**Kick-off: mini toy quadcopter drone with its transmitter**

Toy shops want a first drone that a child of eight or more can fly in a living room, and that parents buy without much thought. We plan 200,000 sets a year. This is a cheap product and cost weighs heavily. It carries no camera and no payload.

**Craft**
- At most 120 × 120 mm and 30 mm high. At most 22 g ready to fly.
- 3.7 V nominal supply, 6.5 W average in flight, 0.08 h (just under five minutes) per charge. The rechargeable cell must fit our charging lead: BT2.0, two poles at 2.0 mm pitch.
- Full-throttle lift at least twice the weight. No rotor above 50,000 rpm.
- It will hit walls. Against a flat wall, from any heading and leaning up to 30°, no blade may touch first.
- It survives falls of 1.5 m onto a hard floor, in any attitude. Broken propellers are changed at home without tools.
- A blocked rotor must stop being driven before anything gets hot.
- The pilot must be able to tell nose from tail from the side and from below, also in a dim room.

**Transmitter**
- Two sticks, for small hands: at most 125 × 90 × 55 mm. The throttle stays where it is left; the other directions return to centre.
- 25 m range indoors.
- Ordinary dry cells from any shop, lasting at least ten hours. Their cover opens only with a tool, and its fastener must not come loose from it.
- It survives a 1 m fall.

The whole set, with all cells, weighs at most 120 g. EN 71-1 and EN IEC 62115 apply.

**Means.** We are an ordinary toy maker. Within reach are circuit-board assembly, die casting, plastics moulding of all kinds, thermoforming, turning, foam and film cutting, press and spring shops, printed prototypes, and the usual traders in small motors, cells, connectors and screws.

The designer's answer:

**What 22 grams has to do**

The ceiling is 22 g. The sum comes to 21.6 g: motors 6.8, cell with lead 6.1, plastic parts 6.3, board with lamps and power lead 2.1, screws and pad 0.3. Each rotor then carries 5.4 g in hover and must reach about 11 g. A fall from 1.5 m brings 0.0216 × 9.81 × 1.5 = 0.32 J into whatever lands first.

**36 mm propellers, straight on the motor**

The 120 mm limit would allow 45 mm propellers on 61 mm centres. I compare them with 36 mm propellers on 54 mm centres, both on a 6 × 15 mm brushed coreless motor.

- The motor gives 0.7 mN·m per ampere and has 0.74 ohm. At 1 A and 3.7 V it turns at (3.7 − 0.74) / 0.0007 = 4,230 rad/s, about 40,000 rpm, with 0.6 mN·m left for the propeller.
- I estimate 13 g of lift from the 36 mm propeller there. Hover takes 0.6 × 5.4 / 13 = 0.25 mN·m, against 0.3 rated.
- For the same blade shape, torque per gram grows with diameter. A 45 mm propeller gets only 13 × 36 / 45 = 10.4 g from that torque, or 1.9 times today's weight before the longer arms are added.

Gears would restore the margin and save about a fifth of the ideal hover power, but they add a gear pair and a second shaft at each corner. For a cheap toy I take 36 mm and direct drive, and pay in power and in the weight of the cell.

**Full rings round the blades**

A flat wall only ever meets the outer quarter of each propeller, so four bows over 92°, each on one spoke, would cover every heading. A full ring adds 268° of bow, or 115 mm × 1.5 mm² × 0.0009 g/mm³ = about 0.16 g a corner, and its second spoke 0.06 g: 4 × (0.16 + 0.06) = 0.9 g in all. I spend it, because between bows a table leg, or a child's finger or face, would reach the blades. Each guard is therefore a ring of 24.5 mm radius, 1.4 mm thick, on two opposite spokes.

The ring lies at blade height, so leaning costs little. At 30° it still leads the blade tip by about 7.2 × cos 30° = 6 mm.

**Holding the motor without glue**

The hubs are the highest points, so an upside-down fall drives the shafts into the motors. A motor pushed in from below would need a catch, and so an undercut, to take that. I push it in from above, until it stands on a ledge of each foot and a 0.9 mm tie between them.

Six crush ribs, 5.9 mm across, grip the 6 mm can at the bottom. The guard's collar ends in a cap with a 5.95 mm bore, which centres the top and holds the motor down. The collar's 7.72 mm bore presses on six ribs of the pod's neck, 7.8 mm across. One piece is guard, motor seat and retainer.

**One frame**

Separate arms would need joints and add mass. Arms, pods, feet and cell bay are one polypropylene moulding, which bends before it breaks. The arms are channels open below, with 0.8 mm walls, and the motor wires lie in them. The bay's walls form the beam between front and rear arms.

Each arm has slits 19 to 24 mm from the centre. They leave a 1.5 mm strip of the roof and two side walls of 0.8 × 3 mm. The walls alone have a section modulus of 2 × 0.8 × 3² / 6 = 2.4 mm³. Full thrust gives 0.13 N × 19 mm / 2.4 = 1 MPa. Flight is no load; falls are.

**Cell, plug and current**

6.5 W × 0.08 h / 3.7 V is 141 mAh. But I allow 2 A in hover for a craft of 19.5 g, or 2 × (21.6 / 19.5)^1.5 = 2.33 A for this one, and 0.08 h of that is 186 mAh. So I take a 190 mAh pouch, 15 × 6 × 35 mm; one of 150 mAh would last about 0.07 h. The pouch stands 12 mm out behind the bay's floor and draws the centre of mass back, to within 2.5 mm of the middle. The most loaded motor then carries at most 6.1 g in hover, or 0.28 mN·m. It slides in from the tail under a foam pad squeezed by 30 %. A window in the bay's floor and front lets a finger push it out.

A power switch would have to carry 4.1 A. The charging plug is there anyway, so it is the switch. Its socket hangs on a short pair of leads, so that both halves can be held. The plug is rated 9 A and the cell 5.7 A.

A blocked motor would draw 3.7 / 0.74 = 5 A. The board measures each motor's current and holds it to a mean of 1 A. Firmware is to stop all four if one stays blocked for 0.2 s, or draws too little current to be turning a propeller.

**Board, lamps and canopy**

Two pegs locate the board. Three 1.4 mm screws from below pass through frame and board into the ABS canopy and clamp all three. Two green lamps at the nose and two red ones further back hang through the deck, where all four show from below. All four reach 1.7 mm below the arms, so that they show from the side too; seated on the board, the green ones would show only 0.4 mm there. The green ones also show from the front.

**Sticks and shells**

The sticks are bought two-axis modules with potentiometers. One has friction on the throttle axis; all other axes have springs. Sticks that work plain switches would be cheaper but give no proportional control.

A dome of 12 mm radius on each lever closes the 18 mm well in the deck. Disc, neck and dome in one piece would be an undercut, so the thumb cap is moulded apart and cemented on. The ABS shells meet at a flat seam with a lip, and four screws from below close them.

**Dry cells**

Two AA cells would weigh about 46 g against 23 g for AAA and take the set from 105 to 128 g. AAA it is: about 1,000 mAh at 40 mA is 25 h. The door hooks in with two tongues and closes with an M2 screw. The screw's thread is wound once through a 1.65 mm hole, and its thinner neck then turns freely there.

**How the pieces are made**

At 200,000 sets a year injection moulding is the clear choice for the plastic parts. Every one is drawn for a mould without slides. The deep motor bores therefore have draft, and motors and guards are gripped by short straight ribs. PP goes where parts must flex (frame, guards, propellers), ABS where they must stay true or take cement. The cell contacts are stamped brass. Motors, stick modules, switches, lamps, connectors and screws are bought.

**Wiring and order of assembly**

1. Push the motors into the pods, wires first.
2. Lay two 0.45 mm wires in each arm. A slotted rib grips them, and they rise past the board's corners.
3. Set the board with its lamps and pad on the pegs. Solder motor wires and power leads from above.
4. Screw on the canopy, press on the guards, whose rings overhang it, then the propellers, and slide in the cell.
5. In the transmitter, drop the buttons into the top shell and screw the radio board over them. Plug in the supply wires, close the shells, fit cells and door, and cement the thumb caps last.

For service, propellers and guards pull off and three screws open the craft.

**Check against the brief**

- Craft size: met, 104 × 104 × 25 mm of the 120 × 120 × 30 mm allowed.
- Craft mass: not shown yet. 21.6 g by calculation is too close to 22 g for estimated weights, so it has to be weighed. Set: met, 105 g against 120 g.
- Lift: 4 × 13 = 52 g, 2.4 times the weight, as an estimate; to be tested.
- Rotor speed: met on paper with the propeller on, about 40,000 rpm against 50,000; on a freshly charged cell the 1 A limit keeps it there. Missed for a moment by a motor that has lost its propeller on a freshly charged cell: 4.2 / 0.0007 = 6,000 rad/s, about 57,000 rpm less friction, until the firmware finds its current too low and stops all four. The threshold has to be tested. To end the miss, the motor needs 4.2 V / 5,236 rad/s = 0.8 mN·m per ampere, which costs lift; or does the buyer allow that moment?
- Power and flying time: power missed, 2.33 A × 3.7 V = 8.6 W in hover against 6.5 W. Time not shown: 0.19 / 2.33 = 0.082 h. That is 2 % in hand on a guessed current and the cell's full capacity, so the time has to be flown. If it falls short, the cell must grow, and only 0.4 g is left for that. Hover current is the first thing to measure. Gears, which the model doesn't have, would save about a fifth: 8.6 × 0.8 = 6.9 W, still a miss, and that before their own weight and friction. Does the buyer accept about 8.6 W, or pay for gears and accept about 6.9 W?
- Supply and charging plug: met, a 3.7 V cell with a BT2.0 plug, two poles at 2.0 mm pitch.
- Flat wall: met, with 6 mm in hand at 30°. The rings also stand between the blades and a table leg, finger or face that comes from the side; how far a finger can press a ring in has to be tested. From above and from below a finger still reaches the blades; whether they injure it has to be tested too. If they do, the guards need bars above the blades and more spokes below them, which the model lacks.
- Falls of craft and transmitter: to be tested. The arm slits are the weak section, and shafts may bend. The cell stands 12 mm out behind the bay's floor and only the pad's grip keeps it from sliding back, so a fall on the tail may throw it out or dent it. The bay then needs a catch behind the cell, and arms that break need shallower slits, which leave higher walls; neither is drawn yet. At the loosest limits a guard holds with an estimated 11 N.
- Propeller change by hand: to be tested.
- Blocked rotor: to be tested; it depends on firmware.
- Nose and tail: met from below by colour. Met on paper from the side at eye level: the arms end 6.8 mm above the floor and the green lamps 5.1 mm, so 6.8 − 5.1 = 1.7 mm of them shows, 18 mm ahead of the red. The red lamps sit only 4 mm behind the middle, so the view in a dim room has to be tried. The green lamps narrow the finger's way to the cell, so pushing the cell out has to be tried as well. None shows from above.
- Transmitter size: met, 110 × 77 × 48 mm; the limit is 125 × 90 × 55 mm.
- Stick return: met by the modules, with friction on the throttle and springs on the other three axes. With both axes pushed over together, the stem meets the well's bezel at about 31° of combined tilt, so each axis then stops at 22° instead of 25°, and a crescent about 1.1 mm wide opens beside the dome.
- Range: to be tested.
- Dry-cell life: met by calculation with alkaline cells, 25 h against 10 h.
- Cell cover: met as drawn. It takes a screwdriver, and the screw's 2 mm thread can't drop through the 1.65 mm hole; how much pull that stands has to be tested.
- EN 71-1 and EN IEC 62115: to be tested.
- Cost: not costed.

design.py (build123d, millimetres) builds the pieces and their assembly, and ends with product, the parts list, where each made piece names the folder of its shop programs. Its other words: bodies: what moves as one, the first standing still; joins: how the copies of a body hold; joints: a tree, each at 0 in the pose drawn; holds_by: the pair that keeps a setting, or hand, or load; stops: copies that meet at the end of a range; cables: drawn only; order: each copy with the way it comes from, and how far; show: about six seconds of the product at work; set: formed after fitting; yearly: how many are made in a year; spec: the ratings, loads, sizes and flows of such a product; turn: leaves its place by turning; drives: what moves each axis; balances: it walks, flies, swims or balances; tolerances: datums, sizes and fits that matter, by piece. Part 1 of 2:

FILE: design.py
"""Mini toy quadcopter with its two-stick transmitter. The craft stands at the origin, nose toward +y."""
import math
from bisect import bisect
from functools import cache
from itertools import accumulate

from build123d import *


# ---------------------------------------------------------------- craft
MOTOR_PITCH = 54
ARM = MOTOR_PITCH / math.sqrt(2)
DIAGONALS = (45, 135, 225, 315)  # front right, front left, rear left, rear right
CRAFT_WALL = 0.8
ARM_PARTING = 6.8  # lower edge of the arms

MOTOR_D, MOTOR_L = 6, 15  # 0615 coreless motor
SHAFT_D, SHAFT_L = 0.8, 5
POD_D = 8  # leaves a wall that fills round the drafted bore
POD_H, POD_LIP, POD_LIP_HOLE = 18, 0.7, 3.6  # over the cap, which is part of the guard
POD_BORE, POD_DRAFT = 6.04, 0.55
GRIP_BORE, GRIP_L, GRIP_RIBS, GRIP_RIB_D = 5.9, 2.6, 6, 0.8  # crush ribs grip the can; over GRIP_L they have no draft
POD_NECK_D, POD_NECK_L, NECK_RIBS_D = 7.7, 2.3, 7.8  # the drafted neck, and over the straight ribs on it that grip the guard
COLLAR_BORE, CAP_BORE, CAP_SEAT_L = 7.72, 5.95, 1.4  # the guard's seats on the neck and on the top of the can
POD_LIMITS, SEAT_LIMITS = [-0.045, 0.045], [-0.07, 0.02]  # on the pod's bore and neck and over their ribs, and on the guard's two seats
MOTOR_TOP = POD_H - POD_LIP
MOTOR_FOOT = MOTOR_TOP - MOTOR_L
FOOT_W, FOOT_H = 4, 4
LEDGE_GAP, TIE_W, TIE_T = 4.4, 1.6, 0.9  # the motor stands on a ledge of each foot and on the tie between them
FLUTE_D, FLUTE_DEPTH = 3, 0.07

ARM_ROOT, ARM_ROOT_W, ARM_END_W, ARM_LEAN = 9, 5.2, 4.2, 10  # widths at the lower edge
ARM_TOPS = ((ARM_ROOT, 12.2), (19, 12.2), (ARM, 11.4))  # radius, height
SLIT_FROM, SLIT_TO, SLIT_Z, SLIT_WEB = 19, 24, 9.8, 1.5
GUSSET_L, GUSSET_Z, ROOT_STEP, ROOT_DRAFT = 9, 4.4, 0.06, 3.2
ROOT_SPREAD = 1.01  # the deck's outline grows by this down to the parting, as draft
KEY_W, KEY_REACH, KEY_TOP = 1.4, 4.6, 13.6
PINCH_AT, PINCH_Z, PINCH_W = 28, 8.4, 1.05  # a rib in the arm whose V slot grips the two motor wires

DECK_Z, RIM_Z = 9.8, 12.2
DECK_TOP = DECK_Z + CRAFT_WALL
TAB_X, TAB_Y, TAB_W = 15, -6, 2.4
CELL_W, CELL_T, CELL_L = 15, 6, 35  # 601535 pouch
CELL_Z, CELL_REAR = 3.5, -23.5
BAY_W, BAY_REAR, BAY_FRONT = CELL_W + 0.3, -12.4, CELL_REAR + CELL_L
BAY_MOUTH = -11.9  # where the bay's floor and walls begin
THUMB_W, THUMB_REACH, THUMB_TOP = 11, 8, 7.6  # a window in the bay's front and floor, through which a finger pushes the cell out

BOARD_Z, BOARD_T = 11.6, 0.8
BOARD_TOP = BOARD_Z + BOARD_T
BOARD_PEGS, BOARD_PEG_D, BOARD_PEG_HOLE, PEG_POST_D = ((-10.2, 4.6), (9.6, -7.2)), 1.15, 1.3, 2.2
CANOPY_SCREWS = ((-10.2, 0), (10.2, 0), (0, 13.8))
SMALL_PILOT, SMALL_CLEAR, SMALL_BOSS = 1.1, 1.6, 3  # for 1.4 mm thread-forming screws
SMALL_SCREW_L, CANOPY_SEAT = 6, 9.4  # the canopy screws' heads bear at this height
SMALL_PILOT_ENDS = (15.8, 15.8, 17.4)
PIGTAIL_AT, PLUG_PITCH, LEAD_D, LEAD_HOLE = (10.3, 4), 2, 1.3, 1  # where the socket's two AWG 22 leads enter the board
PIGTAIL_PINS = [(PIGTAIL_AT[0], PIGTAIL_AT[1] + k * PLUG_PITCH / 2) for k in (1, -1)]  # plus, minus
WIRE_RISE, WIRE_PAD, WIRE_PITCH, WIRE_D, WIRE_BEND = 15.9, 13.3, 1.5, 0.45, 1.4  # motor wires rise past the board's corners to pads on top of it, at these radii
BOARD_NOSE, BOARD_TAIL = (3.5, 16.1), (2.7, -15.7)
BOARD_SIDE = ((7.5, 12.2), (9.0, 11.6), (11.6, 9.0), (11.1, 7.0), (11.8, 4.6))  # one quarter
LED_D, LED_L, LED_PITCH, LED_HOLE = 3, 5.2, 2.54, 0.8  # 3 mm LED without a rim
HEAD_LAMPS, TAIL_LAMPS = (((-3.7, 14.1), 45), ((3.7, 14.1), 135)), (((-10.3, -3.7), 90), ((10.3, -3.7), 90))  # place, turn; they hang through the deck
HEAD_LAMP_DROP, TAIL_LAMP_DROP = 1.3, 1.3  # under the board: all four lamps reach below the arms
PAD_SIZE, PAD_CORNER = (11, 12, 3), 1.5  # the cell squeezes it by 30 %

CANOPY_WALL, TRAY_WALL, SEAM = 1.1, 0.95, 0.1
CANOPY_LIP_SPAN, CANOPY_LIP_T, CANOPY_LIP_H, CANOPY_LIP_PLAY = 5.6, 1, 1.3, 0.1  # the canopy's lips at nose and tail, inside the frame's rim
# rows of the canopy's bodies: station, half width, top
SPINE = ((-19, 4.7, 15.0), (-14.5, 5.8, 17.0), (-10, 7.4, 19.0), (-5, 9.3, 20.5), (1, 10.5, 21.3), (6, 10.7, 21.5), (10, 9.9, 20.9), (14.5, 7.6, 18.7), (19.5, 4.6, 15.6))
FLANKS = ((-16.5, 8.0, 14.8), (-12, 10.2, 16.4), (-7, 12.7, 17.9), (-3, 13.5, 18.5), (3, 13.5, 18.5), (7, 12.7, 17.9), (12, 10.2, 16.4), (16.5, 8.0, 14.8))
HOOD = ((7, 4.8, 16.8), (11.5, 4.5, 16.9), (14.5, 4.0, 16.1), (17.8, 3.1, 14.6))

COLLAR_D, COLLAR_Z, COLLAR_H, CAP_D = 9.2, 12.5, 3.8, 7.5
NECK_TOP = COLLAR_Z + POD_NECK_L
GUARD_R, GUARD_Z, GUARD_T = 24.5, 23.1, 1.4  # a full ring at the blades' height
SPOKE_ROOT_W, SPOKE_W = 2.2, 1.3
SPOKE = ((4, 12.9, 16.2), (8, 13.5, 16.3), (12, 14.2, 16.6), (15.5, 15.2, 17.2), (19, 17, 18.9), (22, 19.9, 21.6), (GUARD_R, 22.6, 23.6))  # radius, underside, top; it climbs to the ring outside the blades

PROP_D, PROP_PITCH = 36, 26
HUB_D, HUB_H, HUB_GAP, HUB_BORE = 2.8, 6.4, 0.5, 0.75
HUB_LIMITS = [-0.03, 0.03]  # on the bore
HUB_Z = POD_H + HUB_GAP
BLADE_Z = 4.6  # above the hub's foot
BLADE_T, BLADE_EDGE = 0.8, 0.45
BLADE = ((0, 2.0), (2.5, 2.6), (5, 4.2), (8, 5.6), (11, 6.0), (14, 5.5), (16, 4.4), (17.4, 2.8), (PROP_D / 2, 1.2))  # radius, chord in plan
PROP_ANGLES = (-55, -62, -12, -43)
PLUG_AT, PLUG_TURN, PLUG_W, PLUG_L, PLUG_T, PLUG_GRIP = (0.5, -65.5), -30, 4.8, 9.5, 3, 3
PLUG_PLUS = 1  # the side of the plug's plus pin, along its own x
SOCKET_PLUS = -PLUG_PLUS  # the socket meets the plug mouth to mouth and bevel to bevel, so its poles are mirrored
SOCKET_AT, SOCKET_TURN, SOCKET_WALL, SOCKET_L, SOCKET_DEPTH, PLUG_PIN = (22.5, -2), 45, 0.6, 9, 4.5, 1  # on its pigtail between the right arms

# ---------------------------------------------------------------- transmitter: origin amid the sticks, on the seam of the shells
TX_AT, TX_TURN, TX_TILT = (-113, 24.5), -4, 7
TX_WALL = 1.5
LIP_H, LIP_OUT, LIP_T, LIP_LEAN, LIP_PLAY = 1.3, 1.15, 1.05, 6, 0.1  # the top shell's lip in the bottom shell's rebate; LIP_OUT: from the seam's outer edge
CROWN_Z, SOLE_DEPTH = 15, 20.7
# right half of the seam, from the front round to the back; beside each point: where its line ends on the crown, how it leans and how full it is; the same for the sole
SEAM_LINE = (
    ((0, -33), (0, -11), 0.20, 11, (0, -27), 0.25, 7),
    ((10.5, -34.8), (8, -11), 0.19, 10, (9.5, -28), 0.25, 7),
    ((19, -40.5), (15, -11), 0.17, 7.5, (18, -30.5), 0.22, 6),
    ((26, -49), (21, -11), 0.12, 5, (25, -33), 0.16, 4.5),
    ((32, -56), (25.5, -11), 0.09, 4, (30, -35), 0.12, 3.6),
    ((39, -59), (29, -11), 0.08, 3.6, (34, -36), 0.10, 3.4),
    ((47, -57), (32, -10.7), 0.08, 3.5, (37, -35), 0.16, 3.0),
    ((53, -50.5), (34.5, -10), 0.09, 3.4, (39.5, -32.5), 0.20, 2.7),
    ((55.2, -39), (37, -8.5), 0.12, 3.3, (41, -27), 0.22, 2.8),
    ((53.6, -21), (39.5, -5), 0.18, 3.3, (41, -16), 0.22, 3.2),
    ((49.5, -3), (40, 0.5), 0.26, 3.8, (39.5, -3), 0.22, 3.8),
    ((44, 10), (38, 7), 0.30, 4.4, (35.5, 5.5), 0.22, 4.4),
    ((32.5, 16.8), (29.5, 10.7), 0.30, 4.6, (27, 10), 0.25, 5),
    ((17, 18), (15, 10.5), 0.30, 4.4, (14, 11), 0.25, 5),
    ((0, 18), (0, 10.5), 0.30, 4.4, (0, 11), 0.25, 5),
)
LEVELS = (0, 0.18, 0.36, 0.53, 0.67, 0.78, 0.86, 0.92, 0.965, 1)
STAGE_L, STAGE_W, STAGE_Z, STAGE_FOOT, STAGE_LEAN = 82, 24, 17.5, 11, 14  # the raised stick deck
STAGE_EDGE, STAGE_BLEND = 0.9, 2
STICK_X, WELL_D, WELL_RIM_D, BEZEL_D, BEZEL_H = 26.3, 18, 19.6, 22.2, 1.1
PIVOT_Z, STICK_TRAVEL, THROTTLE_SET = 7.2, 25, 19
SKIRT_R, SKIRT_WALL, SKIRT_HEM = 12, 1.1, 3.7
STEM_D, THUMB_D, THUMB_Z, THUMB_T, THUMB_WIDEST = 5.2, 14.5, 17.2, 2.4, 1
NUBS, NUB_R, NUB_RING, NUB_Z = 12, 0.7, 5.9, 1.45
LEVER_D, LEVER_FLATS, LEVER_SHOULDER, LEVER_L = 4, 3, 7.6, 11.4  # the modules' usual 4 mm lever with flats
SOCKET_BOSS, PEG_D, PEG_L = 6.2, 3, 3.8
MODULE_W, MODULE_BELOW, MODULE_ABOVE = 13, 6, 5
BUTTON_Y, BUTTON_L, BUTTON_W, BUTTON_TOP, BUTTON_TRAVEL = -20, 10, 5.5, 15, 0.3
DISH_RIM, DISH_Z, GUIDE_Z = 1.0, 12.7, 10.8
FLANGE_Z = GUIDE_Z - 0.4  # free play over a button's flange, so that tolerances never hold its switch down
LAMP_AT, LAMP_HOLE = (14.3, -20.5), 1.4
LAMP_PINS = [(LAMP_AT[0] + k * 1.27, LAMP_AT[1]) for k in (-1, 1)]  # 3 mm LED
RADIO_T, RADIO_CORNER = 1.6, 1.5
RADIO_TOP = PIVOT_Z - MODULE_BELOW
RADIO_Z = RADIO_TOP - RADIO_T
RADIO_SCREWS = ((-38, -14.5), (38, -14.5), (-9, -3), (9, -3))
SHELL_SCREWS = ((-41, -38), (41, -38), (-9.5, 8.5), (9.5, 8.5))
PILOT, CLEAR, BOSS_D, HEAD_ROOM, SCREW_L = 1.6, 2.3, 4, 4.4, 6  # for 2 mm thread-forming screws
PILOT_ENDS = (12.7, 12.7, 16, 16, 9.8, 9.8, 16, 16)  # each boss is cored up to the wall
POST_D, POST_TOP, POST_FLOOR = 6.8, 3, 1.4
SWITCH_W, SWITCH_BODY, SWITCH_H = 6, 3.5, 8  # 6 x 6 x 8 tactile switch
AAA_D, AAA_L = 10.3, 44.3  # IEC LR03
AAA_Y, AAA_Z, AAA_PITCH = -9.5, -12, 11.6
CONTACT_T, CONTACT_W, CONTACT_H, TAG_W, TAG_L = 0.38, 10.6, 8.6, 2.6, 4.8
TAG_APART, EYE_D, EYE_AT = 4, 0.9, 3.6  # an end contact has a tag to fold and an upright one, with an eye for its wire
SPIGOT_BORE, SPIGOT_H = 4.16, 0.9  # a drawn collar inside the spring's end coil
SPRING_D, SPRING_WIRE, SPRING_FITTED, SPRING_FREE = 5.5, 0.45, 4.6, 8.5
AAA_BAY_L, AAA_BAY_W = AAA_L + SPRING_FITTED + 2 * CONTACT_T, AAA_PITCH + 11
AAA_ROOF = AAA_Z + 5.35
AAA_ROWS = (AAA_Y - AAA_PITCH / 2, AAA_Y + AAA_PITCH / 2)
BAY_WALL, TAG_BEND, RIB_H = 1.3, 0.4, 2.2
DOOR_X, DOOR_W, DOOR_T, DOOR_GAP = (-30.5, 34.5), 26, 1.3, 0.2
DOOR_SCREW, DOOR_SEAT, DOOR_CUP = (30, AAA_Y), -17.5, 6.4
DOOR_FLOOR, DOOR_HOLE = 1.1, 1.65  # the screw's thread is wound through this hole once, and can't drop back
CAPTIVE_D, CAPTIVE_L, CAPTIVE_NECK_D, CAPTIVE_THREAD = 2, 8, 1.4, 3.3
INSERT_D, INSERT_L, INSERT_BOSS = 3, 3, 5.2
INSERT_TOP = DOOR_SEAT + CAPTIVE_L
TONGUE_W, TONGUE_L, NAIL_W, NAIL_L = 5, 1.8, 7, 1.2
RADIO_EDGE = ((41, -26), (41, 2), (34, 10), (14.5, 10), (14.5, 3.5))  # right half
SUPPLY_AT, PH_W, PH_T, PH_H, PH_TAIL, PH_FLOOR, PH_PLUG_L, PH_PIN, PH_HOLE = (35.5, -21.5), 5.9, 4.5, 6, 3.4, 1.2, 6.9, 0.6, 0.75  # JST PH, two poles, under the radio board
PH_PINS = [(-0.55, k * PLUG_PITCH / 2) for k in (-1, 1)]  # minus, plus
SUPPLY_PADS = [(SUPPLY_AT[0] + x, SUPPLY_AT[1] + y) for x, y in PH_PINS]
POT_OUT, POT_PITCH, ANCHOR, SWITCH_PINS, PIN_HOLE = 8.2, 2.5, 5, (3.25, 2.25), 1.0
MODULE_PINS = [(POT_OUT, k * POT_PITCH) for k in (-1, 0, 1)] + [(k * POT_PITCH, -POT_OUT) for k in (-1, 0, 1)] + [(a * ANCHOR, b * ANCHOR) for a in (-1, 1) for b in (-1, 1)]
SWITCH_LEGS = [(a * SWITCH_PINS[0], b * SWITCH_PINS[1]) for b in (1, -1) for a in (-1, 1)]
POST_W, GIMBAL_D = 4.1, 8  # the lever inside its module

BASE = (Align.CENTER, Align.CENTER, Align.MIN)
ALONG_Y = Plane(origin=(0, 0, 0), x_dir=(0, 1, 0), z_dir=(0, 0, 1))


def tan(degrees):
    return math.tan(math.radians(degrees))


def polar(radius, degrees, across=0):
    c, s = math.cos(math.radians(degrees)), math.sin(math.radians(degrees))
    return (radius * c - across * s, radius * s + across * c)


def outline(points):
    return Wire.make_polygon([Vector(p) for p in points])


def peg(at, d, z0, z1, draft=0.0):
    """A round pin of diameter d at z0 that widens by its draft toward z1."""
    plane = Plane((*at, z0), z_dir=(0, 0, z1 - z0))
    wider = d / 2 + abs(z1 - z0) * tan(draft)
    return Solid.make_cone(d / 2, wider, abs(z1 - z0), plane) if draft else Solid.make_cylinder(d / 2, abs(z1 - z0), plane)


def block(x0, x1, y0, y1, z0, z1, draft=0.0):
    """A box with these sides at z0, which widens by its draft toward z1."""
    more = abs(z1 - z0) * tan(draft)
    ends = [outline([(x0 - m, y0 - m, z), (x1 + m, y0 - m, z), (x1 + m, y1 + m, z), (x0 - m, y1 + m, z)]) for z, m in ((z0, 0), (z1, more))]
    return Solid.make_loft(ends, ruled=True)


# ---------------------------------------------------------------- sculpted bodies
def arch(x, half, top, foot, power, slope):
    """A section of the canopy across X: an arch of that fullness whose sides lean in by slope."""
    high = top - foot
    lean = min(slope * high, 0.6 * half)
    turns = [k * math.pi / 400 for k in range(401)]
    rise = [abs(math.sin(t)) ** (2 / power) if 0 < k < 400 else 0 for k, t in enumerate(turns)]
    fine = [Vector(x, (half - lean * r) * math.copysign(abs(math.cos(t)) ** (2 / power), math.cos(t)), foot + high * r) for t, r in zip(turns, rise)]
    run = [0, *accumulate((b - a).length for a, b in zip(fine, fine[1:]))]
    spots = [(bisect(run, s := run[-1] * k / 16) - 1, s) for k in range(1, 16)]
    points = [fine[0], *(fine[i] + (fine[i + 1] - fine[i]) * ((s - run[i]) / (run[i + 1] - run[i])) for i, s in spots), fine[-1]]
    ways = [Vector(0, -lean, way * high).normalized() * (run[-1] / 16) for way in (1, -1)]
    return Wire([Edge.make_spline(points, ways, parameters=list(range(17)), scale=False), Edge.make_line(fine[-1], fine[0])])


def evened(rows, count=22):
    """Rows at even steps, on curves that pass through the given ones and never overshoot them."""
    steps = [math.dist(a, b) for a, b in zip(rows, rows[1:])]
    rates = [[(v - u) / h for u, v in zip(a, b)] for a, b, h in zip(rows, rows[1:], steps)]
    slopes = [rates[0], *([2 * p * q / (p + q) if p * q > 0 else 0 for p, q in zip(a, b)] for a, b in zip(rates, rates[1:])), rates[-1]]
    out = []
    for i in range(count):
        s, k = i * sum(steps) / (count - 1), 0
        while k < len(steps) - 1 and s > steps[k]:
            s, k = s - steps[k], k + 1
        t, h = s / steps[k], steps[k]
        out.append([(1 + 2 * t) * (1 - t) ** 2 * a + t * (1 - t) ** 2 * h * p + t * t * (3 - 2 * t) * b + t * t * (t - 1) * h * q for a, b, p, q in zip(rows[k], rows[k + 1], slopes[k], slopes[k + 1])])
    return out


def vault(rows, wall, power, lean, domes, sink, at):
    """A smooth vault on the canopy's rim through rows (station, half width, top). domes: how deep each end is rounded; sink: how far it reaches below the rim; wall: the room inside it."""
    def rate(k, i):
        a, b = rows[max(k - 1, 0)], rows[min(k + 1, len(rows) - 1)]
        return (b[i] - a[i]) / (b[0] - a[0])
    foot = RIM_Z - sink - 0.3 * bool(wall)
    side = math.hypot(1, tan(lean)) - 0.4 * tan(lean)
    laid = [(x, half - wall * side * math.hypot(1, rate(k, 1)), top - wall * math.hypot(1, rate(k, 2))) for k, (x, half, top) in enumerate(rows)]
    for way, depth in zip((1, -1), domes):
        (x, half, top), *rest = laid[::way]
        if depth:
            end = [(x + way * (wall + (depth - wall) * (1 - math.sqrt(1 - f * f))), half * f, foot + (top - foot) * f) for f in (0.3, 0.45, 0.6, 0.75, 0.88, 0.96)]
            laid = (end + rest)[::way]
    return Solid.make_loft([at * arch(x, half, top, foot, power, tan(lean)) for x, half, top in evened(laid)])


@cache
def canopy_body(wall=0.0):
    """Spine, flanks and the four hoods over the arm roots; with a wall, the room under them."""
    hood = vault(HOOD, wall, 2.8, 8, (0, 2.2), 0.2, Plane.XY)
    whole = vault(FLANKS, wall, 3.0, 5, (2.5, 2.5), 0.4, ALONG_Y).fuse(vault(SPINE, wall, 12, 28, (2.6, 2.6), 0.3, ALONG_Y))
    whole = whole.fuse(*[hood.rotate(Axis.Z, a) for a in DIAGONALS]).solid()
    return whole.split(Plane.XY.offset(RIM_Z), Keep.TOP).solid()


def canopy_plan(wall=0.0):
    """The canopy's foot print, on z = 0."""
    return canopy_body(wall).faces().filter_by(GeomType.PLANE).sort_by(Axis.Z)[0].translate((0, 0, -RIM_Z))


def slab(plan, z0, z1):
    return Solid.extrude(plan.translate((0, 0, z0)), (0, 0, z1 - z0))


def sole_z(y):
    """The transmitter's sole slopes, so that the deck faces the pilot."""
    return -SOLE_DEPTH - y * tan(TX_TILT)


def shell_point(station, level, side):
    """A point of the top (side 1) or bottom (-1) shell, from the seam (level 0) to crown or sole (1)."""
    last = len(SEAM_LINE) - 1
    station %= 2 * last
    seam, *rest = SEAM_LINE[min(station, 2 * last - station)]
    end, lean, full = rest[:3] if side > 0 else rest[3:]
    share = lean * level + (1 - lean) * max(level, 0) ** full
    x, y = (a + (b - a) * share for a, b in zip(seam, end))
    return Vector(x if station <= last else -x, y, level * (CROWN_Z if side > 0 else sole_z(y)))


@cache
def shell_body(side, wall=0.0, lip=False):
    """The pillow of one shell, lofted through its contours; with a wall, the room in it, which with a lip narrows at the seam and runs on past it."""
    count, rings = 2 * (len(SEAM_LINE) - 1), []
    for level in LEVELS:
        ring = []
        for k in range(count // 2, count // 2 + count):
            p = shell_point(k, level, side)
            along = shell_point(k + 1, level, side) - shell_point(k - 1, level, side)
            up = shell_point(k, level + 0.01, side) - shell_point(k, level - 0.01, side)
            p -= along.cross(up).normalized() * side * wall
            if lip:
                p += Vector(0, 0, 1).cross(along).normalized() * (LIP_OUT + LIP_T - wall) * max(1 - level / LEVELS[3], 0) ** 1.5
            if lip and level == 0:
                p = Vector(p.X, p.Y, -LIP_H - 0.2)
            elif wall and level == 0:
                p += up * ((-side - p.Z) / up.Z)
            if level == 1:
                p = Vector(p.X, p.Y, CROWN_Z - wall if side > 0 else sole_z(p.Y) + wall)
            ring.append(p)
        rings.append(Wire([Edge.make_spline(ring, periodic=True, parameters=list(range(count + 1)))]))
    return Solid.make_loft(rings)


def seam_band(inward, z0, z1, draft):
    """All that lies so far inside the shells' seam at z0, narrowing by its draft toward z1."""
    count, rings = 2 * (len(SEAM_LINE) - 1), []
    stations = range(count // 2, count // 2 + count)
    seam = Edge.make_spline([shell_point(k, 0, 1) for k in stations], periodic=True, parameters=list(range(count + 1)))
    steps = [k / (3 * count) for k in range(3 * count)]
    for z in (z0, z1):
        ring = [seam.position_at(t) + Vector(0, 0, 1).cross(seam.tangent_at(t)) * (inward + abs(z - z0) * tan(draft)) + Vector(0, 0, z) for t in steps]
        rings.append(Wire([Edge.make_spline(ring, periodic=True, parameters=list(range(len(steps) + 1)))]))
    return Solid.make_loft(rings, ruled=True)


@cache
def stage_body(wall=0.0):
    """The raised deck round the sticks."""
    foot = STAGE_FOOT - 1.4 * wall
    grow = 2 * ((STAGE_Z - foot) * tan(STAGE_LEAN) - wall / math.cos(math.radians(STAGE_LEAN)))
    with BuildPart(mode=Mode.PRIVATE) as stage:
        with BuildSketch(Plane.XY.offset(foot)):
            SlotOverall(STAGE_L + grow, STAGE_W + grow)
        extrude(amount=STAGE_Z - wall - foot, taper=STAGE_LEAN)
        fillet(stage.edges().group_by(Axis.Z)[-1], 0.6 if wall else STAGE_EDGE)
    return stage.part.solid()


# ---------------------------------------------------------------- pieces of the craft
def arm_width(x):
    return ARM_ROOT_W + (ARM_END_W - ARM_ROOT_W) * (x - ARM_ROOT) / (ARM - ARM_ROOT)


def between_arms(more, z0, z1, reach=30, draft=0.0):
    """The wedge between the two right arms, kept clear of them by more at z0 and by its draft above."""
    rings = []
    for z in (z0, z1):
        corners = [polar(x, 45, -arm_width(x) / 2 - more - (z - z0) * tan(draft)) for x in (ARM_ROOT - 3, reach)]
        rings.append(outline([(x, y, z) for x, y in corners] + [(x, -y, z) for x, y in corners[::-1]]))
    return Solid.make_loft(rings, ruled=True)


def arm_body(wall=0.0, below=0.0):
    """An arm along +x, or with a wall the wire channel under it, carried on down by below."""
    rings = []
    for x, top in ARM_TOPS:
        low = arm_width(x) / 2 - wall
        side = [(low + below * tan(1 if wall else -1), ARM_PARTING - below), (low, ARM_PARTING), (low - (top - wall - ARM_PARTING) * tan(ARM_LEAN), top - wall)]
        rings.append(outline([(x, y, z) for y, z in side] + [(x, -y, z) for y, z in side[::-1]]))
    return Solid.make_loft(rings, ruled=True)


@cache
def arm_with_pod():
    r, seat = GRIP_RIB_D / 2, MOTOR_FOOT + GRIP_L
    with BuildPart(mode=Mode.PRIVATE) as pod:
        with BuildSketch(Plane.XZ):
            belly, neck, shoulder = POD_D / 2, POD_NECK_D / 2, COLLAR_Z - 0.1
            Polygon((0, 0), (belly - 0.12, 0), (belly, ARM_PARTING), (belly - 0.08, shoulder), (neck, shoulder), (neck - 0.05, NECK_TOP), (0, NECK_TOP), align=None)
        revolve(axis=Axis.Z)
        with PolarLocations((NECK_RIBS_D - GRIP_RIB_D) / 2, GRIP_RIBS, 180 / GRIP_RIBS):
            add(turned((0, shoulder), (r, shoulder), (r, NECK_TOP - 0.7), (r - 0.15, NECK_TOP - 0.1), (0, NECK_TOP - 0.1)))
        for z, draft in ((FOOT_H - 1, 2), (shoulder, 0.7)):  # the gap between the feet runs on up the outer side as a flute
            add(peg((belly + FLUTE_D / 2 - FLUTE_DEPTH, 0), FLUTE_D, ARM_PARTING, z, draft), mode=Mode.SUBTRACT)
        with BuildSketch(Plane.XZ):  # two prong feet, across the arm
            with Locations((0, FOOT_H / 2 - 1)):
                Rectangle(12, FOOT_H + 2)
            with BuildLine():
                toe = CenterArc((0, FOOT_W / 2), FOOT_W / 2, 183, 174)
                Polyline(toe @ 1, (FOOT_W / 2 + 0.16, FOOT_H + 1), (-FOOT_W / 2 - 0.16, FOOT_H + 1), toe @ 0)
            make_face(mode=Mode.SUBTRACT)
        extrude(amount=6, both=True, mode=Mode.SUBTRACT)
        add(block(-POD_D, POD_D, -LEDGE_GAP / 2, LEDGE_GAP / 2, MOTOR_FOOT - TIE_T, -1, 1), mode=Mode.SUBTRACT)
        for x0, x1 in ((-POD_D, -TIE_W / 2), (TIE_W / 2, POD_D)):  # the motor's wires pass beside the tie
            add(block(x0, x1, 0.1 - LEDGE_GAP / 2, LEDGE_GAP / 2 - 0.1, MOTOR_FOOT + 0.1, 0, 1), mode=Mode.SUBTRACT)
    with BuildPart(mode=Mode.PRIVATE) as bore:  # the motor goes in from above
        add(peg((ARM, 0), POD_BORE, MOTOR_FOOT, POD_H, POD_DRAFT))
        rib = turned((0, 0), (r, 0), (r, seat), (r / 2, seat + GRIP_L), (0, seat + GRIP_L))  # it runs out upward, as a lead-in
        with Locations((ARM, 0, 0)):
            with PolarLocations((GRIP_BORE + GRIP_RIB_D) / 2, GRIP_RIBS, 180 / GRIP_RIBS):
                add(rib, mode=Mode.SUBTRACT)
    with BuildPart(mode=Mode.PRIVATE) as arm:
        add(arm_body(below=ARM_PARTING - GUSSET_Z))
        with BuildSketch(Plane.XZ):  # the underside sweeps down into the pod
            with BuildLine():
                sweep_down = TangentArc((ARM - GUSSET_L, ARM_PARTING), (ARM - 3, GUSSET_Z + 0.2), tangent=(1, 0))
                Polyline(sweep_down @ 1, (ARM + 1, GUSSET_Z + 0.2), (ARM + 1, 0), (0, 0), (0, ARM_PARTING), sweep_down @ 0)
            make_face()
        extrude(amount=4, both=True, mode=Mode.SUBTRACT)
        add(block(ARM - KEY_REACH, ARM, -KEY_W / 2, KEY_W / 2, KEY_TOP, ARM_TOPS[-1][1] - 0.3, 1))  # keys the guard
        add(arm_body(CRAFT_WALL, below=4), mode=Mode.SUBTRACT)
        add(block(PINCH_AT - 0.4, PINCH_AT + 0.4, -1.5, 1.5, PINCH_Z, RIM_Z - 1, 1) & arm_body(below=1))
        add(block(PINCH_AT - 1, PINCH_AT + 1, -PINCH_W / 2, PINCH_W / 2, PINCH_Z, RIM_Z - 1.5, -5), mode=Mode.SUBTRACT)
        for y in (SLIT_WEB / 2, -SLIT_WEB / 2 - 3):
            add(block(SLIT_FROM, SLIT_TO, y, y + 3, SLIT_Z, RIM_Z + 1), mode=Mode.SUBTRACT)
        add(pod.part.translate((ARM, 0, 0)))
        add(bore.part, mode=Mode.SUBTRACT)
    return arm.part.solid()


def bay_room():
    return block(-BAY_W / 2, BAY_W / 2, BAY_REAR, BAY_FRONT, CELL_Z, RIM_Z + 1, 0.6)


def thumb_window():
    """The opening in the floor and the front wall of the cell bay."""
    with BuildPart(mode=Mode.PRIVATE) as window:
        with BuildSketch(Plane.XY.offset(CELL_Z - CRAFT_WALL - 0.1)):
            with Locations((0, BAY_FRONT - THUMB_REACH + THUMB_W)):
                SlotOverall(2 * THUMB_W, THUMB_W, rotation=90)
        extrude(amount=THUMB_TOP - CELL_Z + CRAFT_WALL + 0.1, taper=4)
    return window.part


@cache
def make_frame():
    tray = slab(canopy_plan(TRAY_WALL), DECK_TOP, RIM_Z + 1)
    side, rim = BAY_W / 2 + CRAFT_WALL, canopy_plan().outer_wire()
    roots = Solid.make_loft([rim.scale(ROOT_SPREAD, about=(0, 0, 0)).translate((0, 0, ARM_PARTING)), rim.translate((0, 0, DECK_Z))], ruled=True)
    with BuildPart() as frame:
        add([slab(canopy_plan(), DECK_Z, RIM_Z), roots])
        for a in DIAGONALS:  # under the deck only the arms' roots stay
            add(between_arms(ROOT_STEP, ARM_PARTING - 0.1, DECK_Z, draft=ROOT_DRAFT).rotate(Axis.Z, a - 45), mode=Mode.SUBTRACT)
            add(arm_body(CRAFT_WALL, below=4).split(Plane.XY.offset(DECK_Z), Keep.BOTTOM).rotate(Axis.Z, a), mode=Mode.SUBTRACT)
        add([arm_with_pod().rotate(Axis.Z, a) for a in DIAGONALS])
        add(tray, mode=Mode.SUBTRACT)
        with BuildSketch(Plane.XY.offset(RIM_Z - 1)):  # side tabs
            with Locations((-TAB_X + 1.4, TAB_Y), (TAB_X - 1.4, TAB_Y)):
                RectangleRounded(2.8, TAB_W, 0.7)
        extrude(amount=0.9)
        # the cell bay, whose walls and floor are the beam between front and rear arms
        add(block(-side, side, BAY_MOUTH, BAY_FRONT + CRAFT_WALL, CELL_Z - CRAFT_WALL, DECK_Z + 0.1, 0.6))
        for at in BOARD_PEGS:  # they carry and locate the board
            add(peg(at, PEG_POST_D, BOARD_Z, DECK_TOP - 0.1, 1))
            add(turned((0, 0), (BOARD_PEG_D / 2, 0), (BOARD_PEG_D / 2, BOARD_T), (BOARD_PEG_D / 2 - 0.2, BOARD_T + 0.4), (0, BOARD_T + 0.4)).translate((*at, BOARD_Z)))
        for at in CANOPY_SCREWS:
            add(peg(at, SMALL_BOSS, CANOPY_SEAT, BOARD_Z))
            add(peg(at, SMALL_CLEAR, DECK_Z - 1, RIM_Z), mode=Mode.SUBTRACT)
        add([bay_room(), thumb_window()], mode=Mode.SUBTRACT)
        with BuildSketch(Plane.XY.offset(DECK_Z - 0.1)):  # holes for the lamps, and a close slot that keeps the pigtail from bending at its solder
            with Locations(*[at for at, _ in HEAD_LAMPS + TAIL_LAMPS]):
                Circle(LED_D / 2 + 0.12)
            with Locations(PIGTAIL_AT):
                SlotCenterToCenter(PLUG_PITCH, LEAD_D + 0.05, rotation=90)
        extrude(amount=CRAFT_WALL + 0.2, mode=Mode.SUBTRACT)
        for a in DIAGONALS:  # the motor wires rise through the deck
            add(block(WIRE_RISE - 1, WIRE_RISE + 0.65, -1.05, 1.05, DECK_Z - 0.3, DECK_TOP + 0.1, 1).rotate(Axis.Z, a), mode=Mode.SUBTRACT)
    return frame.part


def canopy_lips(z0, z1, play):
    """Two crescents that follow the inside of the frame's rim, at nose and tail."""
    tray, lips = slab(canopy_plan(TRAY_WALL), z0, z1), []
    for end in (1, -1):
        outer, inner = (tray.translate((0, -end * shift, 0)) for shift in (play, CANOPY_LIP_PLAY + CANOPY_LIP_T))
        lips.append((outer & block(-CANOPY_LIP_SPAN / 2, CANOPY_LIP_SPAN / 2, *sorted((end * BAY_FRONT, end * ARM)), RIM_Z - CANOPY_LIP_H - 1, POD_H + 1, 0.6)) - inner)
    return lips


@cache
def make_canopy():
    seat = BOARD_TOP - SEAM
    with BuildPart(mode=Mode.PRIVATE) as room:
        add(canopy_body(CANOPY_WALL))
        add(canopy_lips(RIM_Z - CANOPY_LIP_H, POD_H, -CANOPY_WALL / 2), mode=Mode.SUBTRACT)
        for at in CANOPY_SCREWS:  # bosses that clamp the board
            add(peg(at, SMALL_BOSS, seat, POD_H + 2, 0.6), mode=Mode.SUBTRACT)
        for x, y in CANOPY_SCREWS[:2]:  # webs to the wall
            add(block(min(x, 1.4 * x), max(x, 1.4 * x), y - 1.1, y + 1.1, seat + 0.3, POD_H + 2, 0.6), mode=Mode.SUBTRACT)
    with BuildPart() as canopy:
        add(canopy_body())
        add(canopy_lips(RIM_Z - CANOPY_LIP_H, RIM_Z, CANOPY_LIP_PLAY))
        add(room.part, mode=Mode.SUBTRACT)
        for at, end in zip(CANOPY_SCREWS, SMALL_PILOT_ENDS):
            add(peg(at, SMALL_PILOT + 0.05, seat - 0.1, end, -0.55), mode=Mode.SUBTRACT)
            add(peg(at, SMALL_PILOT, seat + 0.35, seat - 0.1, 35), mode=Mode.SUBTRACT)  # lead-in
    return canopy.part


@cache
def make_guard():
    """About its motor's axis, with the spokes along x. Its collar ends in a cap, which centres the motor's top and holds it down on the pod's ledges."""
    with BuildPart(mode=Mode.PRIVATE) as spoke:
        with BuildSketch(Plane.XZ):
            with BuildLine():
                under = Spline([(r, z) for r, z, _ in SPOKE])
                over = Spline([(r, z) for r, _, z in SPOKE])
                Line(under @ 0, over @ 0)
                Line(under @ 1, over @ 1)
            make_face()
        extrude(amount=SPOKE_ROOT_W, both=True)
        with BuildSketch():
            Polygon((0, -SPOKE_ROOT_W / 2), (GUARD_R + 1, -SPOKE_W / 2), (GUARD_R + 1, SPOKE_W / 2), (0, SPOKE_ROOT_W / 2), align=None)
        extrude(amount=GUARD_Z + 1, mode=Mode.INTERSECT)
    with BuildPart() as guard:
        with BuildSketch(Plane.XY.offset(COLLAR_Z)):
            Circle(COLLAR_D / 2)
        extrude(amount=COLLAR_H)
        fillet(guard.edges().group_by(Axis.Z)[-1], 0.3)
        add(peg((0, 0), CAP_D, COLLAR_Z + COLLAR_H, POD_H, -1))
        fillet(guard.edges().group_by(Axis.Z)[-1], 0.7)
        add(spoke.part)
        add(spoke.part.solid().rotate(Axis.Z, 180).split(Plane.XY.offset(KEY_TOP + 0.3), Keep.TOP))  # the inner spoke passes over the arm's key
        add(Solid.make_torus(GUARD_R, GUARD_T / 2, ALONG_Y.offset(GUARD_Z)))
        add(peg((0, 0), COLLAR_BORE, 0, NECK_TOP + 0.2), mode=Mode.SUBTRACT)
        add(turned((0, NECK_TOP), (CAP_BORE / 2 + 0.4, NECK_TOP), (CAP_BORE / 2, MOTOR_TOP - CAP_SEAT_L), (CAP_BORE / 2, MOTOR_TOP - 0.2), (CAP_BORE / 2 - 0.2, MOTOR_TOP), (0, MOTOR_TOP)), mode=Mode.SUBTRACT)
        add(peg((0, 0), POD_LIP_HOLE, MOTOR_TOP, POD_H + 1, 4), mode=Mode.SUBTRACT)
        add(peg((0, 0), COLLAR_BORE, COLLAR_Z + 0.3, COLLAR_Z - 0.1, 25), mode=Mode.SUBTRACT)  # lead-in
        add(block(-COLLAR_D, 0, -KEY_W / 2 - 0.05, KEY_W / 2 + 0.05, 0, KEY_TOP + 0.15), mode=Mode.SUBTRACT)
    return guard.part


def blade_rise(x, hand):
    """Slope of the chord at x along the blades. hand 1 lifts when it turns anticlockwise seen from above."""
    return hand * math.copysign(min(PROP_PITCH / (2 * math.pi * max(abs(x), 1)), 0.62), x) * bool(x)


def blade_rows():
    return [(-r, chord) for r, chord in BLADE[:0:-1]] + list(BLADE)


@cache
def make_propeller(hand):
    rings = []
    for x, chord in blade_rows():
        rise, edge = blade_rise(x, hand), BLADE_EDGE / 2
        crown = (BLADE_T * math.hypot(1, rise) - BLADE_EDGE) * min(chord / 4, 1)
        spot = lambda y, z: Vector(x, y, BLADE_Z + y * rise + z)
        a, b, c, d = spot(-chord / 2, edge), spot(chord / 2, edge), spot(chord / 2, -edge), spot(-chord / 2, -edge)
        rings.append(Wire([Edge.make_spline([a, spot(0, edge + crown), b], parameters=[0, 0.5, 1]), Edge.make_line(b, c), Edge.make_line(c, d), Edge.make_line(d, a)]))
    with BuildPart() as propeller:
        with BuildSketch(Plane.XZ):
            Polygon((0, 0), (HUB_D / 2 - 0.06, 0), (HUB_D / 2, BLADE_Z - 1), (HUB_D / 2, HUB_H), (0, HUB_H), align=None)
        revolve(axis=Axis.Z)
        fillet(propeller.edges().group_by(Axis.Z)[-1], 0.6)
        add(Solid.make_loft(rings))
        add(peg((0, 0), HUB_BORE, -1, MOTOR_TOP + SHAFT_L - HUB_Z), mode=Mode.SUBTRACT)
        add(peg((0, 0), HUB_BORE, 0.3, -0.1, 25), mode=Mode.SUBTRACT)  # lead-in
    return propeller.part


def make_propeller_a():
    """Clockwise: front left and rear right."""
    return make_propeller(-1)


def make_propeller_b():
    """Anticlockwise: front right and rear left."""
    return make_propeller(1)


def board_outline():
    right = [BOARD_NOSE, *BOARD_SIDE, *[(x, -y) for x, y in BOARD_SIDE[::-1]], BOARD_TAIL]
    return right + [(-x, y) for x, y in right[::-1]]


def wire_pads():
    """Where each motor's plus and minus wire are soldered on top of the flight board."""
    return [[polar(WIRE_PAD, a, k * WIRE_PITCH / 2) for k in (1, -1)] for a in DIAGONALS]


def lamp_pins():
    """Cathode and anode of the two head lamps and the two tail lamps."""
    return [[(x + u, y + v) for u, v in (polar(k * LED_PITCH / 2, turn) for k in (-1, 1))] for (x, y), turn in HEAD_LAMPS + TAIL_LAMPS]


def make_flight_board():
    with BuildPart() as board:
        with BuildSketch():
            Polygon(*board_outline()[::-1], align=None)
        extrude(amount=BOARD_T)
        for spots, d in ((CANOPY_SCREWS, SMALL_CLEAR), (BOARD_PEGS, BOARD_PEG_HOLE), (PIGTAIL_PINS, LEAD_HOLE), (sum(lamp_pins(), []), LED_HOLE)):
            with Locations(*spots):
                Hole(d / 2)
    return board.part


def make_lamp(drop):
    """An LED that hangs so far under the board's underside at z = 0, its legs clipped."""
    with BuildPart() as lamp:
        add(peg((0, 0), LED_D, -drop, -drop - LED_L))
        fillet(lamp.edges().group_by(Axis.Z)[0], LED_D / 2 - 0.1)
        for k in (-1, 1):
            add(block(k * LED_PITCH / 2 - 0.2, k * LED_PITCH / 2 + 0.2, -0.2, 0.2, -drop, BOARD_T + 0.5))
    return lamp.part


def make_cell_pad():
    with BuildPart() as pad:
        with BuildSketch():
            RectangleRounded(*PAD_SIZE[:2], PAD_CORNER)
        extrude(amount=PAD_SIZE[2])
    return pad.part


def make_cell():
    """A pouch cell; its protection board lies under the crinkled tape at the tail end."""
    with BuildPart() as cell:
        Box(CELL_W, CELL_L, CELL_T, align=(Align.CENTER, Align.MIN, Align.MIN))
        fillet(cell.edges(), 0.9)
        with Locations(*[(x * 1.6, -0.3, CELL_T / 2 + 0.6) for x in range(-3, 4)]):
            Cylinder(0.55, CELL_T - 2, mode=Mode.SUBTRACT)
    return cell.part


def plug_section(y, more=0.0):
    """The plug across its length, about its pins: two bevelled corners let it in one way only."""
    x, z, bevel = PLUG_W / 2 + more, PLUG_T / 2 + more, 0.7
    return Face(outline([(-x, y, z), (-x, y, bevel - z), (bevel - x, y, -z), (x - bevel, y, -z), (x, y, bevel - z), (x, y, z)]))


def make_plug():
    """The cell's plug, about its pins, with its mouth toward -y. Mated, 5 mm with the raised grip stay outside the socket."""
    with BuildPart() as plug:
        extrude(plug_section(-PLUG_L / 2), amount=PLUG_L, dir=(0, 1, 0))
        add(block(-PLUG_W / 2, PLUG_W / 2, PLUG_L / 2 - PLUG_GRIP, PLUG_L / 2, 0, PLUG_T / 2 + 0.5))
        for x in (-PLUG_PITCH / 2, PLUG_PITCH / 2):
            with Locations((x, -PLUG_L / 2, 0)):
                Cylinder(PLUG_PIN / 2, 2 * SOCKET_DEPTH, rotation=(90, 0, 0), mode=Mode.SUBTRACT)
            with Locations((x, -1.4, PLUG_T / 2)):  # windows over the contacts
                Box(0.9, 1.4, 1, mode=Mode.SUBTRACT)
    return plug.part


def make_socket():
    """The plug's mate on the craft's pigtail, about its pins, with its mouth toward -y."""
    with BuildPart() as socket:
        Box(PLUG_W + 2 * SOCKET_WALL, SOCKET_L, PLUG_T + 2 * SOCKET_WALL)
        extrude(plug_section(-SOCKET_L / 2, 0.05), amount=SOCKET_DEPTH, dir=(0, 1, 0), mode=Mode.SUBTRACT)
        with Locations(*[(x, SOCKET_DEPTH / 2 + 0.5 - SOCKET_L / 2, 0) for x in (-PLUG_PITCH / 2, PLUG_PITCH / 2)]):
            Cylinder(PLUG_PIN / 2, SOCKET_DEPTH, rotation=(90, 0, 0))
    return socket.part


def turned(*profile):
    """A round part from its half section (radius, height)."""
    with BuildPart(mode=Mode.PRIVATE) as part:
        with BuildSketch(Plane.XZ):
            Polygon(*profile, align=None)
        revolve(axis=Axis.Z)
    return part.part


# The motor's parts hang from its front face at z = 0
CAN_BORE, SLEEVE_D, SLEEVE_L, BUSH_D, BUSH_L, MAGNET_D, CUP_BORE, CUP_D, END_CAP_L = 5.3, 1.9, 10.8, 1.4, 1.2, 4, 4.3, 5, 1.8


def make_motor_can():
    r, bore = MOTOR_D / 2, CAN_BORE / 2
    return turned((BUSH_D / 2, 0), (r - 0.3, 0), (r, -0.3), (r, 0.5 - MOTOR_L), (bore, 0.5 - MOTOR_L), (bore, -0.4), (SLEEVE_D / 2, -0.4), (SLEEVE_D / 2, -SLEEVE_L), (BUSH_D / 2, -SLEEVE_L))


def make_motor_magnet():
    return turned((SLEEVE_D / 2, -0.9), (MAGNET_D / 2, -0.9), (MAGNET_D / 2, 0.3 - SLEEVE_L), (SLEEVE_D / 2, 0.3 - SLEEVE_L))


def make_motor_bush():
    return turned((SHAFT_D / 2 + 0.02, 0), (BUSH_D / 2, 0), (BUSH_D / 2, -BUSH_L), (SHAFT_D / 2 + 0.02, -BUSH_L))


def make_motor_end_cap():
    floor = 0.9 - MOTOR_L
    with BuildPart() as cap:
        add(turned((0, -MOTOR_L), (MOTOR_D / 2, -MOTOR_L), (MOTOR_D / 2, 0.5 - MOTOR_L), (CAN_BORE / 2, 0.5 - MOTOR_L), (CAN_BORE / 2, END_CAP_L - MOTOR_L), (2, END_CAP_L - MOTOR_L), (2, floor), (0, floor)))
        for y in (-0.85, 0.73):  # the two brushes
            add(block(-2, 0.4, y, y + 0.12, floor, END_CAP_L - MOTOR_L))
    return cap.part


def make_motor_rotor():
    """Shaft, commutator and the cup-shaped winding."""
    r, flange, end = SHAFT_D / 2, -SLEEVE_L - 0.05, 0.95 - MOTOR_L
    return turned((0, SHAFT_L), (r - 0.1, SHAFT_L), (r, SHAFT_L - 0.1), (r, flange), (CUP_BORE / 2, flange), (CUP_BORE / 2, -1), (CUP_D / 2, -1), (CUP_D / 2, flange - 1), (0.7, flange - 1), (0.7, end), (0, end))


def make_screw(d, length, shank=None):
    """A pan head screw with a cross recess; thread-forming, unless the half section of another shank is given."""
    head, high = 1.9 * d, 0.83 * d
    shank = shank or ((0.1 * d, -length), (d / 2, 0.8 * d - length), (d / 2, 0))
    with BuildPart() as screw:
        add(turned((0, -length), *shank, (head / 2, 0), (head / 2, 0.55 * high), (0.34 * head, high), (0, high)))
        with Locations((0, 0, high)):
            Box(0.55 * head, 0.2 * d, high, mode=Mode.SUBTRACT)
            Box(0.2 * d, 0.55 * head, high, mode=Mode.SUBTRACT)
    return screw.part


def make_captive_screw():
    """Its neck is so long that the thread leaves the insert before it meets the door."""
    r, neck, end = CAPTIVE_D / 2, CAPTIVE_NECK_D / 2, CAPTIVE_THREAD - CAPTIVE_L
    return make_screw(CAPTIVE_D, CAPTIVE_L, ((r - 0.25, -CAPTIVE_L), (r, 0.25 - CAPTIVE_L), (r, end), (neck, end), (neck, 0)))


def make_insert():
    return turned((CAPTIVE_D / 2, 0), (INSERT_D / 2, 0), (INSERT_D / 2, -INSERT_L), (CAPTIVE_D / 2, -INSERT_L))

# ---------------------------------------------------------------- pieces of the transmitter
def over_sole(x0, x1, y0, y1, low, high, radius=0):
    """A plate that lies along the sloping sole, from low to high above it, with upright sides."""
    face = Face(outline([(x, y, sole_z(y) + low) for x, y in ((x0, y0), (x1, y0), (x1, y1), (x0, y1))]))
    return Solid.extrude(face.fillet_2d(radius, face.vertices()) if radius else face, (0, 0, high - low))


def button_plan(z, more):
    with BuildSketch(Plane.XY.offset(z), mode=Mode.PRIVATE) as plan:
        with Locations((-STICK_X, BUTTON_Y), (STICK_X, BUTTON_Y)):
            RectangleRounded(BUTTON_L + 2 * more, BUTTON_W + 2 * more, 2 + 0.6 * more)
    return plan.sketch


@cache
def make_top_shell():
    bosses = [(at, RADIO_TOP) for at in RADIO_SCREWS] + [(at, POST_TOP) for at in SHELL_SCREWS]
    with BuildPart(mode=Mode.PRIVATE) as room:
        add(shell_body(1, TX_WALL, lip=True))
        add(stage_body(TX_WALL))
        for at, z in bosses:
            add(peg(at, BOSS_D, z, STAGE_Z, 0.6), mode=Mode.SUBTRACT)
        extrude(button_plan(GUIDE_Z, 2.4), amount=STAGE_Z - GUIDE_Z, taper=-1, mode=Mode.SUBTRACT)  # button guides
    with BuildPart(mode=Mode.PRIVATE) as bezel:
        Cone(BEZEL_D / 2, WELL_RIM_D / 2 + 0.55, BEZEL_H, align=BASE)
        fillet(bezel.edges().group_by(Axis.Z)[-1], 0.7)
    with BuildPart() as shell:
        add(shell_body(1))
        add(stage_body())
        fillet([edge for edge in shell.edges(Select.NEW) if edge.center().Z > STAGE_FOOT], STAGE_BLEND)
        add(seam_band(LIP_OUT, 0, -LIP_H, LIP_LEAN))
        add(room.part, mode=Mode.SUBTRACT)
        with Locations((-STICK_X, 0, STAGE_Z), (STICK_X, 0, STAGE_Z)):  # a raised bezel round each well
            add(bezel.part)
            add(turned((0, -3), (WELL_D / 2, -3), (WELL_D / 2, -1.1), (WELL_RIM_D / 2, BEZEL_H), (WELL_RIM_D / 2, BEZEL_H + 1), (0, BEZEL_H + 1)), mode=Mode.SUBTRACT)
        extrude(button_plan(DISH_Z, DISH_RIM), amount=2.6, taper=-15, mode=Mode.SUBTRACT)
        extrude(button_plan(GUIDE_Z - 1, 0.2), amount=BUTTON_TOP - GUIDE_Z, mode=Mode.SUBTRACT)
        add(peg(LAMP_AT, LAMP_HOLE, GUIDE_Z, STAGE_Z), mode=Mode.SUBTRACT)
        for (at, z), end in zip(bosses, PILOT_ENDS):
            add(peg(at, PILOT + 0.06, z - 0.5, end, -0.55), mode=Mode.SUBTRACT)
    return shell.part


def aaa_room(low=-25):
    return block(-AAA_BAY_L / 2, AAA_BAY_L / 2, AAA_Y - AAA_BAY_W / 2, AAA_Y + AAA_BAY_W / 2, AAA_ROOF, low, 0.6)


def tongue_rows():
    return [(y - TONGUE_W / 2, y + TONGUE_W / 2) for y in AAA_ROWS]


def tag_slots(low, high):
    ends = ((-AAA_BAY_L / 2, TAG_W / 2 + 0.2), (AAA_BAY_L / 2 - 1, (TAG_APART + TAG_W) / 2 + 0.2))
    return [block(x, x + 1, y - half, y + half, low, high) for x, half in ends for y in AAA_ROWS]


@cache
def make_bottom_shell():
    half_l, half_w = AAA_BAY_L / 2, AAA_BAY_W / 2
    door = (DOOR_X[0] - DOOR_GAP, DOOR_X[1] + DOOR_GAP, AAA_Y - DOOR_W / 2 - DOOR_GAP, AAA_Y + DOOR_W / 2 + DOOR_GAP)
    cup_top, lowest = DOOR_SEAT + DOOR_FLOOR, -25
    with BuildPart(mode=Mode.PRIVATE) as room:
        add(shell_body(-1, TX_WALL))
        add(seam_band(LIP_OUT - LIP_PLAY - 0.1 * tan(LIP_LEAN), 0.1, -LIP_H - LIP_PLAY, LIP_LEAN))
        add(block(-half_l - BAY_WALL, half_l + BAY_WALL, AAA_Y - half_w - BAY_WALL, AAA_Y + half_w + BAY_WALL, AAA_ROOF + BAY_WALL, lowest, 0.6), mode=Mode.SUBTRACT)
        add(over_sole(door[0] - BAY_WALL, door[1] + NAIL_L + BAY_WALL, door[2] - BAY_WALL, door[3] + BAY_WALL, 0.5, DOOR_T + BAY_WALL, 3), mode=Mode.SUBTRACT)
        add(peg(DOOR_SCREW, DOOR_CUP + 2.8, cup_top + BAY_WALL, lowest, 1), mode=Mode.SUBTRACT)
        add(peg(DOOR_SCREW, INSERT_BOSS, INSERT_TOP, lowest, 0.6), mode=Mode.SUBTRACT)
        for at in SHELL_SCREWS:
            add(peg(at, POST_D, POST_TOP + 0.8, lowest, 0.7), mode=Mode.SUBTRACT)
    with BuildPart(mode=Mode.PRIVATE) as bay:
        add(aaa_room())
        add(block(-half_l + 6, half_l + 1, AAA_Y - 0.46, AAA_Y + 0.46, AAA_Z - 1, AAA_ROOF + 1, 0.6), mode=Mode.SUBTRACT)  # parts the cells
        for side in (-1, 1):  # ribs that keep the contacts at the end walls; they end short of the cells' shoulders
            x0, x1 = sorted(side * (half_l - CONTACT_T - more) for more in (0.15, 1.07))
            for y, reach in ((AAA_Y - half_w, 1.3), (AAA_Y, 1.5), (AAA_Y + half_w, 1.3)):
                add(block(x0, x1, y - reach, y + reach, AAA_ROOF - RIB_H, AAA_ROOF + 1, 0.6), mode=Mode.SUBTRACT)
    with BuildPart() as shell:
        add(shell_body(-1))
        for at in SHELL_SCREWS:
            add(peg(at, POST_D, POST_TOP + 0.8, -1, 0.7))
        add(room.part, mode=Mode.SUBTRACT)
        add(bay.part, mode=Mode.SUBTRACT)
        add(over_sole(*door, -1, DOOR_T, 2.2), mode=Mode.SUBTRACT)
        add(over_sole(door[1] - 1, door[1] + NAIL_L, AAA_Y - NAIL_W / 2, AAA_Y + NAIL_W / 2, -1, DOOR_T, 0.8), mode=Mode.SUBTRACT)  # notch for a finger nail
        add(tag_slots(AAA_ROOF - 0.01, 0), mode=Mode.SUBTRACT)
        for y0, y1 in tongue_rows():  # windows for the door's tongues
            add(over_sole(door[0], -half_l - BAY_WALL - 0.4, y0 - 0.3, y1 + 0.3, 0, 4), mode=Mode.SUBTRACT)
            add(over_sole(door[0] - 2, door[0], y0 - 0.3, y1 + 0.3, TX_WALL, 4), mode=Mode.SUBTRACT)
        add(peg(DOOR_SCREW, DOOR_CUP + 0.5, cup_top, lowest, 1), mode=Mode.SUBTRACT)
        add(peg(DOOR_SCREW, CLEAR - 0.1, INSERT_TOP - INSERT_L, cup_top - 0.5, 0.6), mode=Mode.SUBTRACT)
        add(peg(DOOR_SCREW, INSERT_D, INSERT_TOP - INSERT_L, INSERT_TOP + 1), mode=Mode.SUBTRACT)  # the screw draws the insert onto this shoulder
        for at in SHELL_SCREWS:
            add(peg(at, HEAD_ROOM, POST_TOP - POST_FLOOR, lowest, 0.7), mode=Mode.SUBTRACT)
            add(peg(at, CLEAR, 0, POST_TOP + 1), mode=Mode.SUBTRACT)
            add(peg(at, BOSS_D + 0.2, POST_TOP, POST_TOP + 1, 15), mode=Mode.SUBTRACT)  # centres the top shell's boss
    return shell.part


@cache
def make_cell_door():
    x0, x1 = DOOR_X
    with BuildPart() as door:
        add(over_sole(x0, x1, AAA_Y - DOOR_W / 2, AAA_Y + DOOR_W / 2, 0.1, DOOR_T, 2))
        for y0, y1 in tongue_rows():
            add(over_sole(x0, x0 + 1.2, y0, y1, 1, TX_WALL + 1.2))
            add(over_sole(x0 - TONGUE_L, x0 + 1.2, y0, y1, TX_WALL + 0.1, TX_WALL + 1.2))
        rib = AAA_ROWS[1]
        add(block(-17, 17, rib - 0.5, rib + 0.5, AAA_Z - AAA_D / 2 - 0.25, sole_z(rib) + 0.8, 1))  # bears the deeper cell
        add(peg(DOOR_SCREW, DOOR_CUP, DOOR_SEAT + DOOR_FLOOR, sole_z(AAA_Y) + 0.7, 1))
        add(peg(DOOR_SCREW, HEAD_ROOM - 0.2, DOOR_SEAT, -25, 1), mode=Mode.SUBTRACT)
        add(peg(DOOR_SCREW, DOOR_HOLE, -25, 0), mode=Mode.SUBTRACT)
    return door.part


# cell contacts: the plate's width, where its tags stand, which of them has the wire's eye, where the spring sits
MINUS_CONTACT = (CONTACT_W, (TAG_APART / 2, -TAG_APART / 2), -TAG_APART / 2, 0)
PLUS_CONTACT = (*MINUS_CONTACT[:3], None)
BRIDGE_CONTACT = (CONTACT_W + AAA_PITCH, (AAA_PITCH / 2, -AAA_PITCH / 2), None, AAA_PITCH / 2)


def contact_outline(width, tags):
    """Corners (x, y, radius) of a cell contact's blank, from the edge that meets the bay's roof."""
    half = width / 2
    plate = [(-half, 0, 0.4), (-half, -CONTACT_H, 1), (half, -CONTACT_H, 1), (half, 0, 0.4)]
    tag = ((TAG_W / 2, 0, 0.2), (TAG_W / 2, TAG_L, 0.8), (-TAG_W / 2, TAG_L, 0.8), (-TAG_W / 2, 0, 0.2))
    return plate + [(at + x, y, radius) for at in tags for x, y, radius in tag]


def contact_blank(width, tags, eye, spring):
    corners = contact_outline(width, tags)
    with BuildPart(mode=Mode.PRIVATE) as blank:
        with BuildSketch() as plan:
            Polygon(*[c[:2] for c in corners], align=None)
            for x, y, radius in corners:
                fillet(plan.vertices().sort_by_distance((x, y, 0))[0], radius)
        extrude(amount=CONTACT_T)
        if eye is not None:
            add(peg((eye, EYE_AT), EYE_D, 0, CONTACT_T), mode=Mode.SUBTRACT)
        if spring is not None:
            add(peg((spring, AAA_Z - AAA_ROOF), SPIGOT_BORE + CONTACT_T, 0, CONTACT_T + SPIGOT_H))
            add(peg((spring, AAA_Z - AAA_ROOF), SPIGOT_BORE, 0, CONTACT_T + SPIGOT_H), mode=Mode.SUBTRACT)
    return blank.part
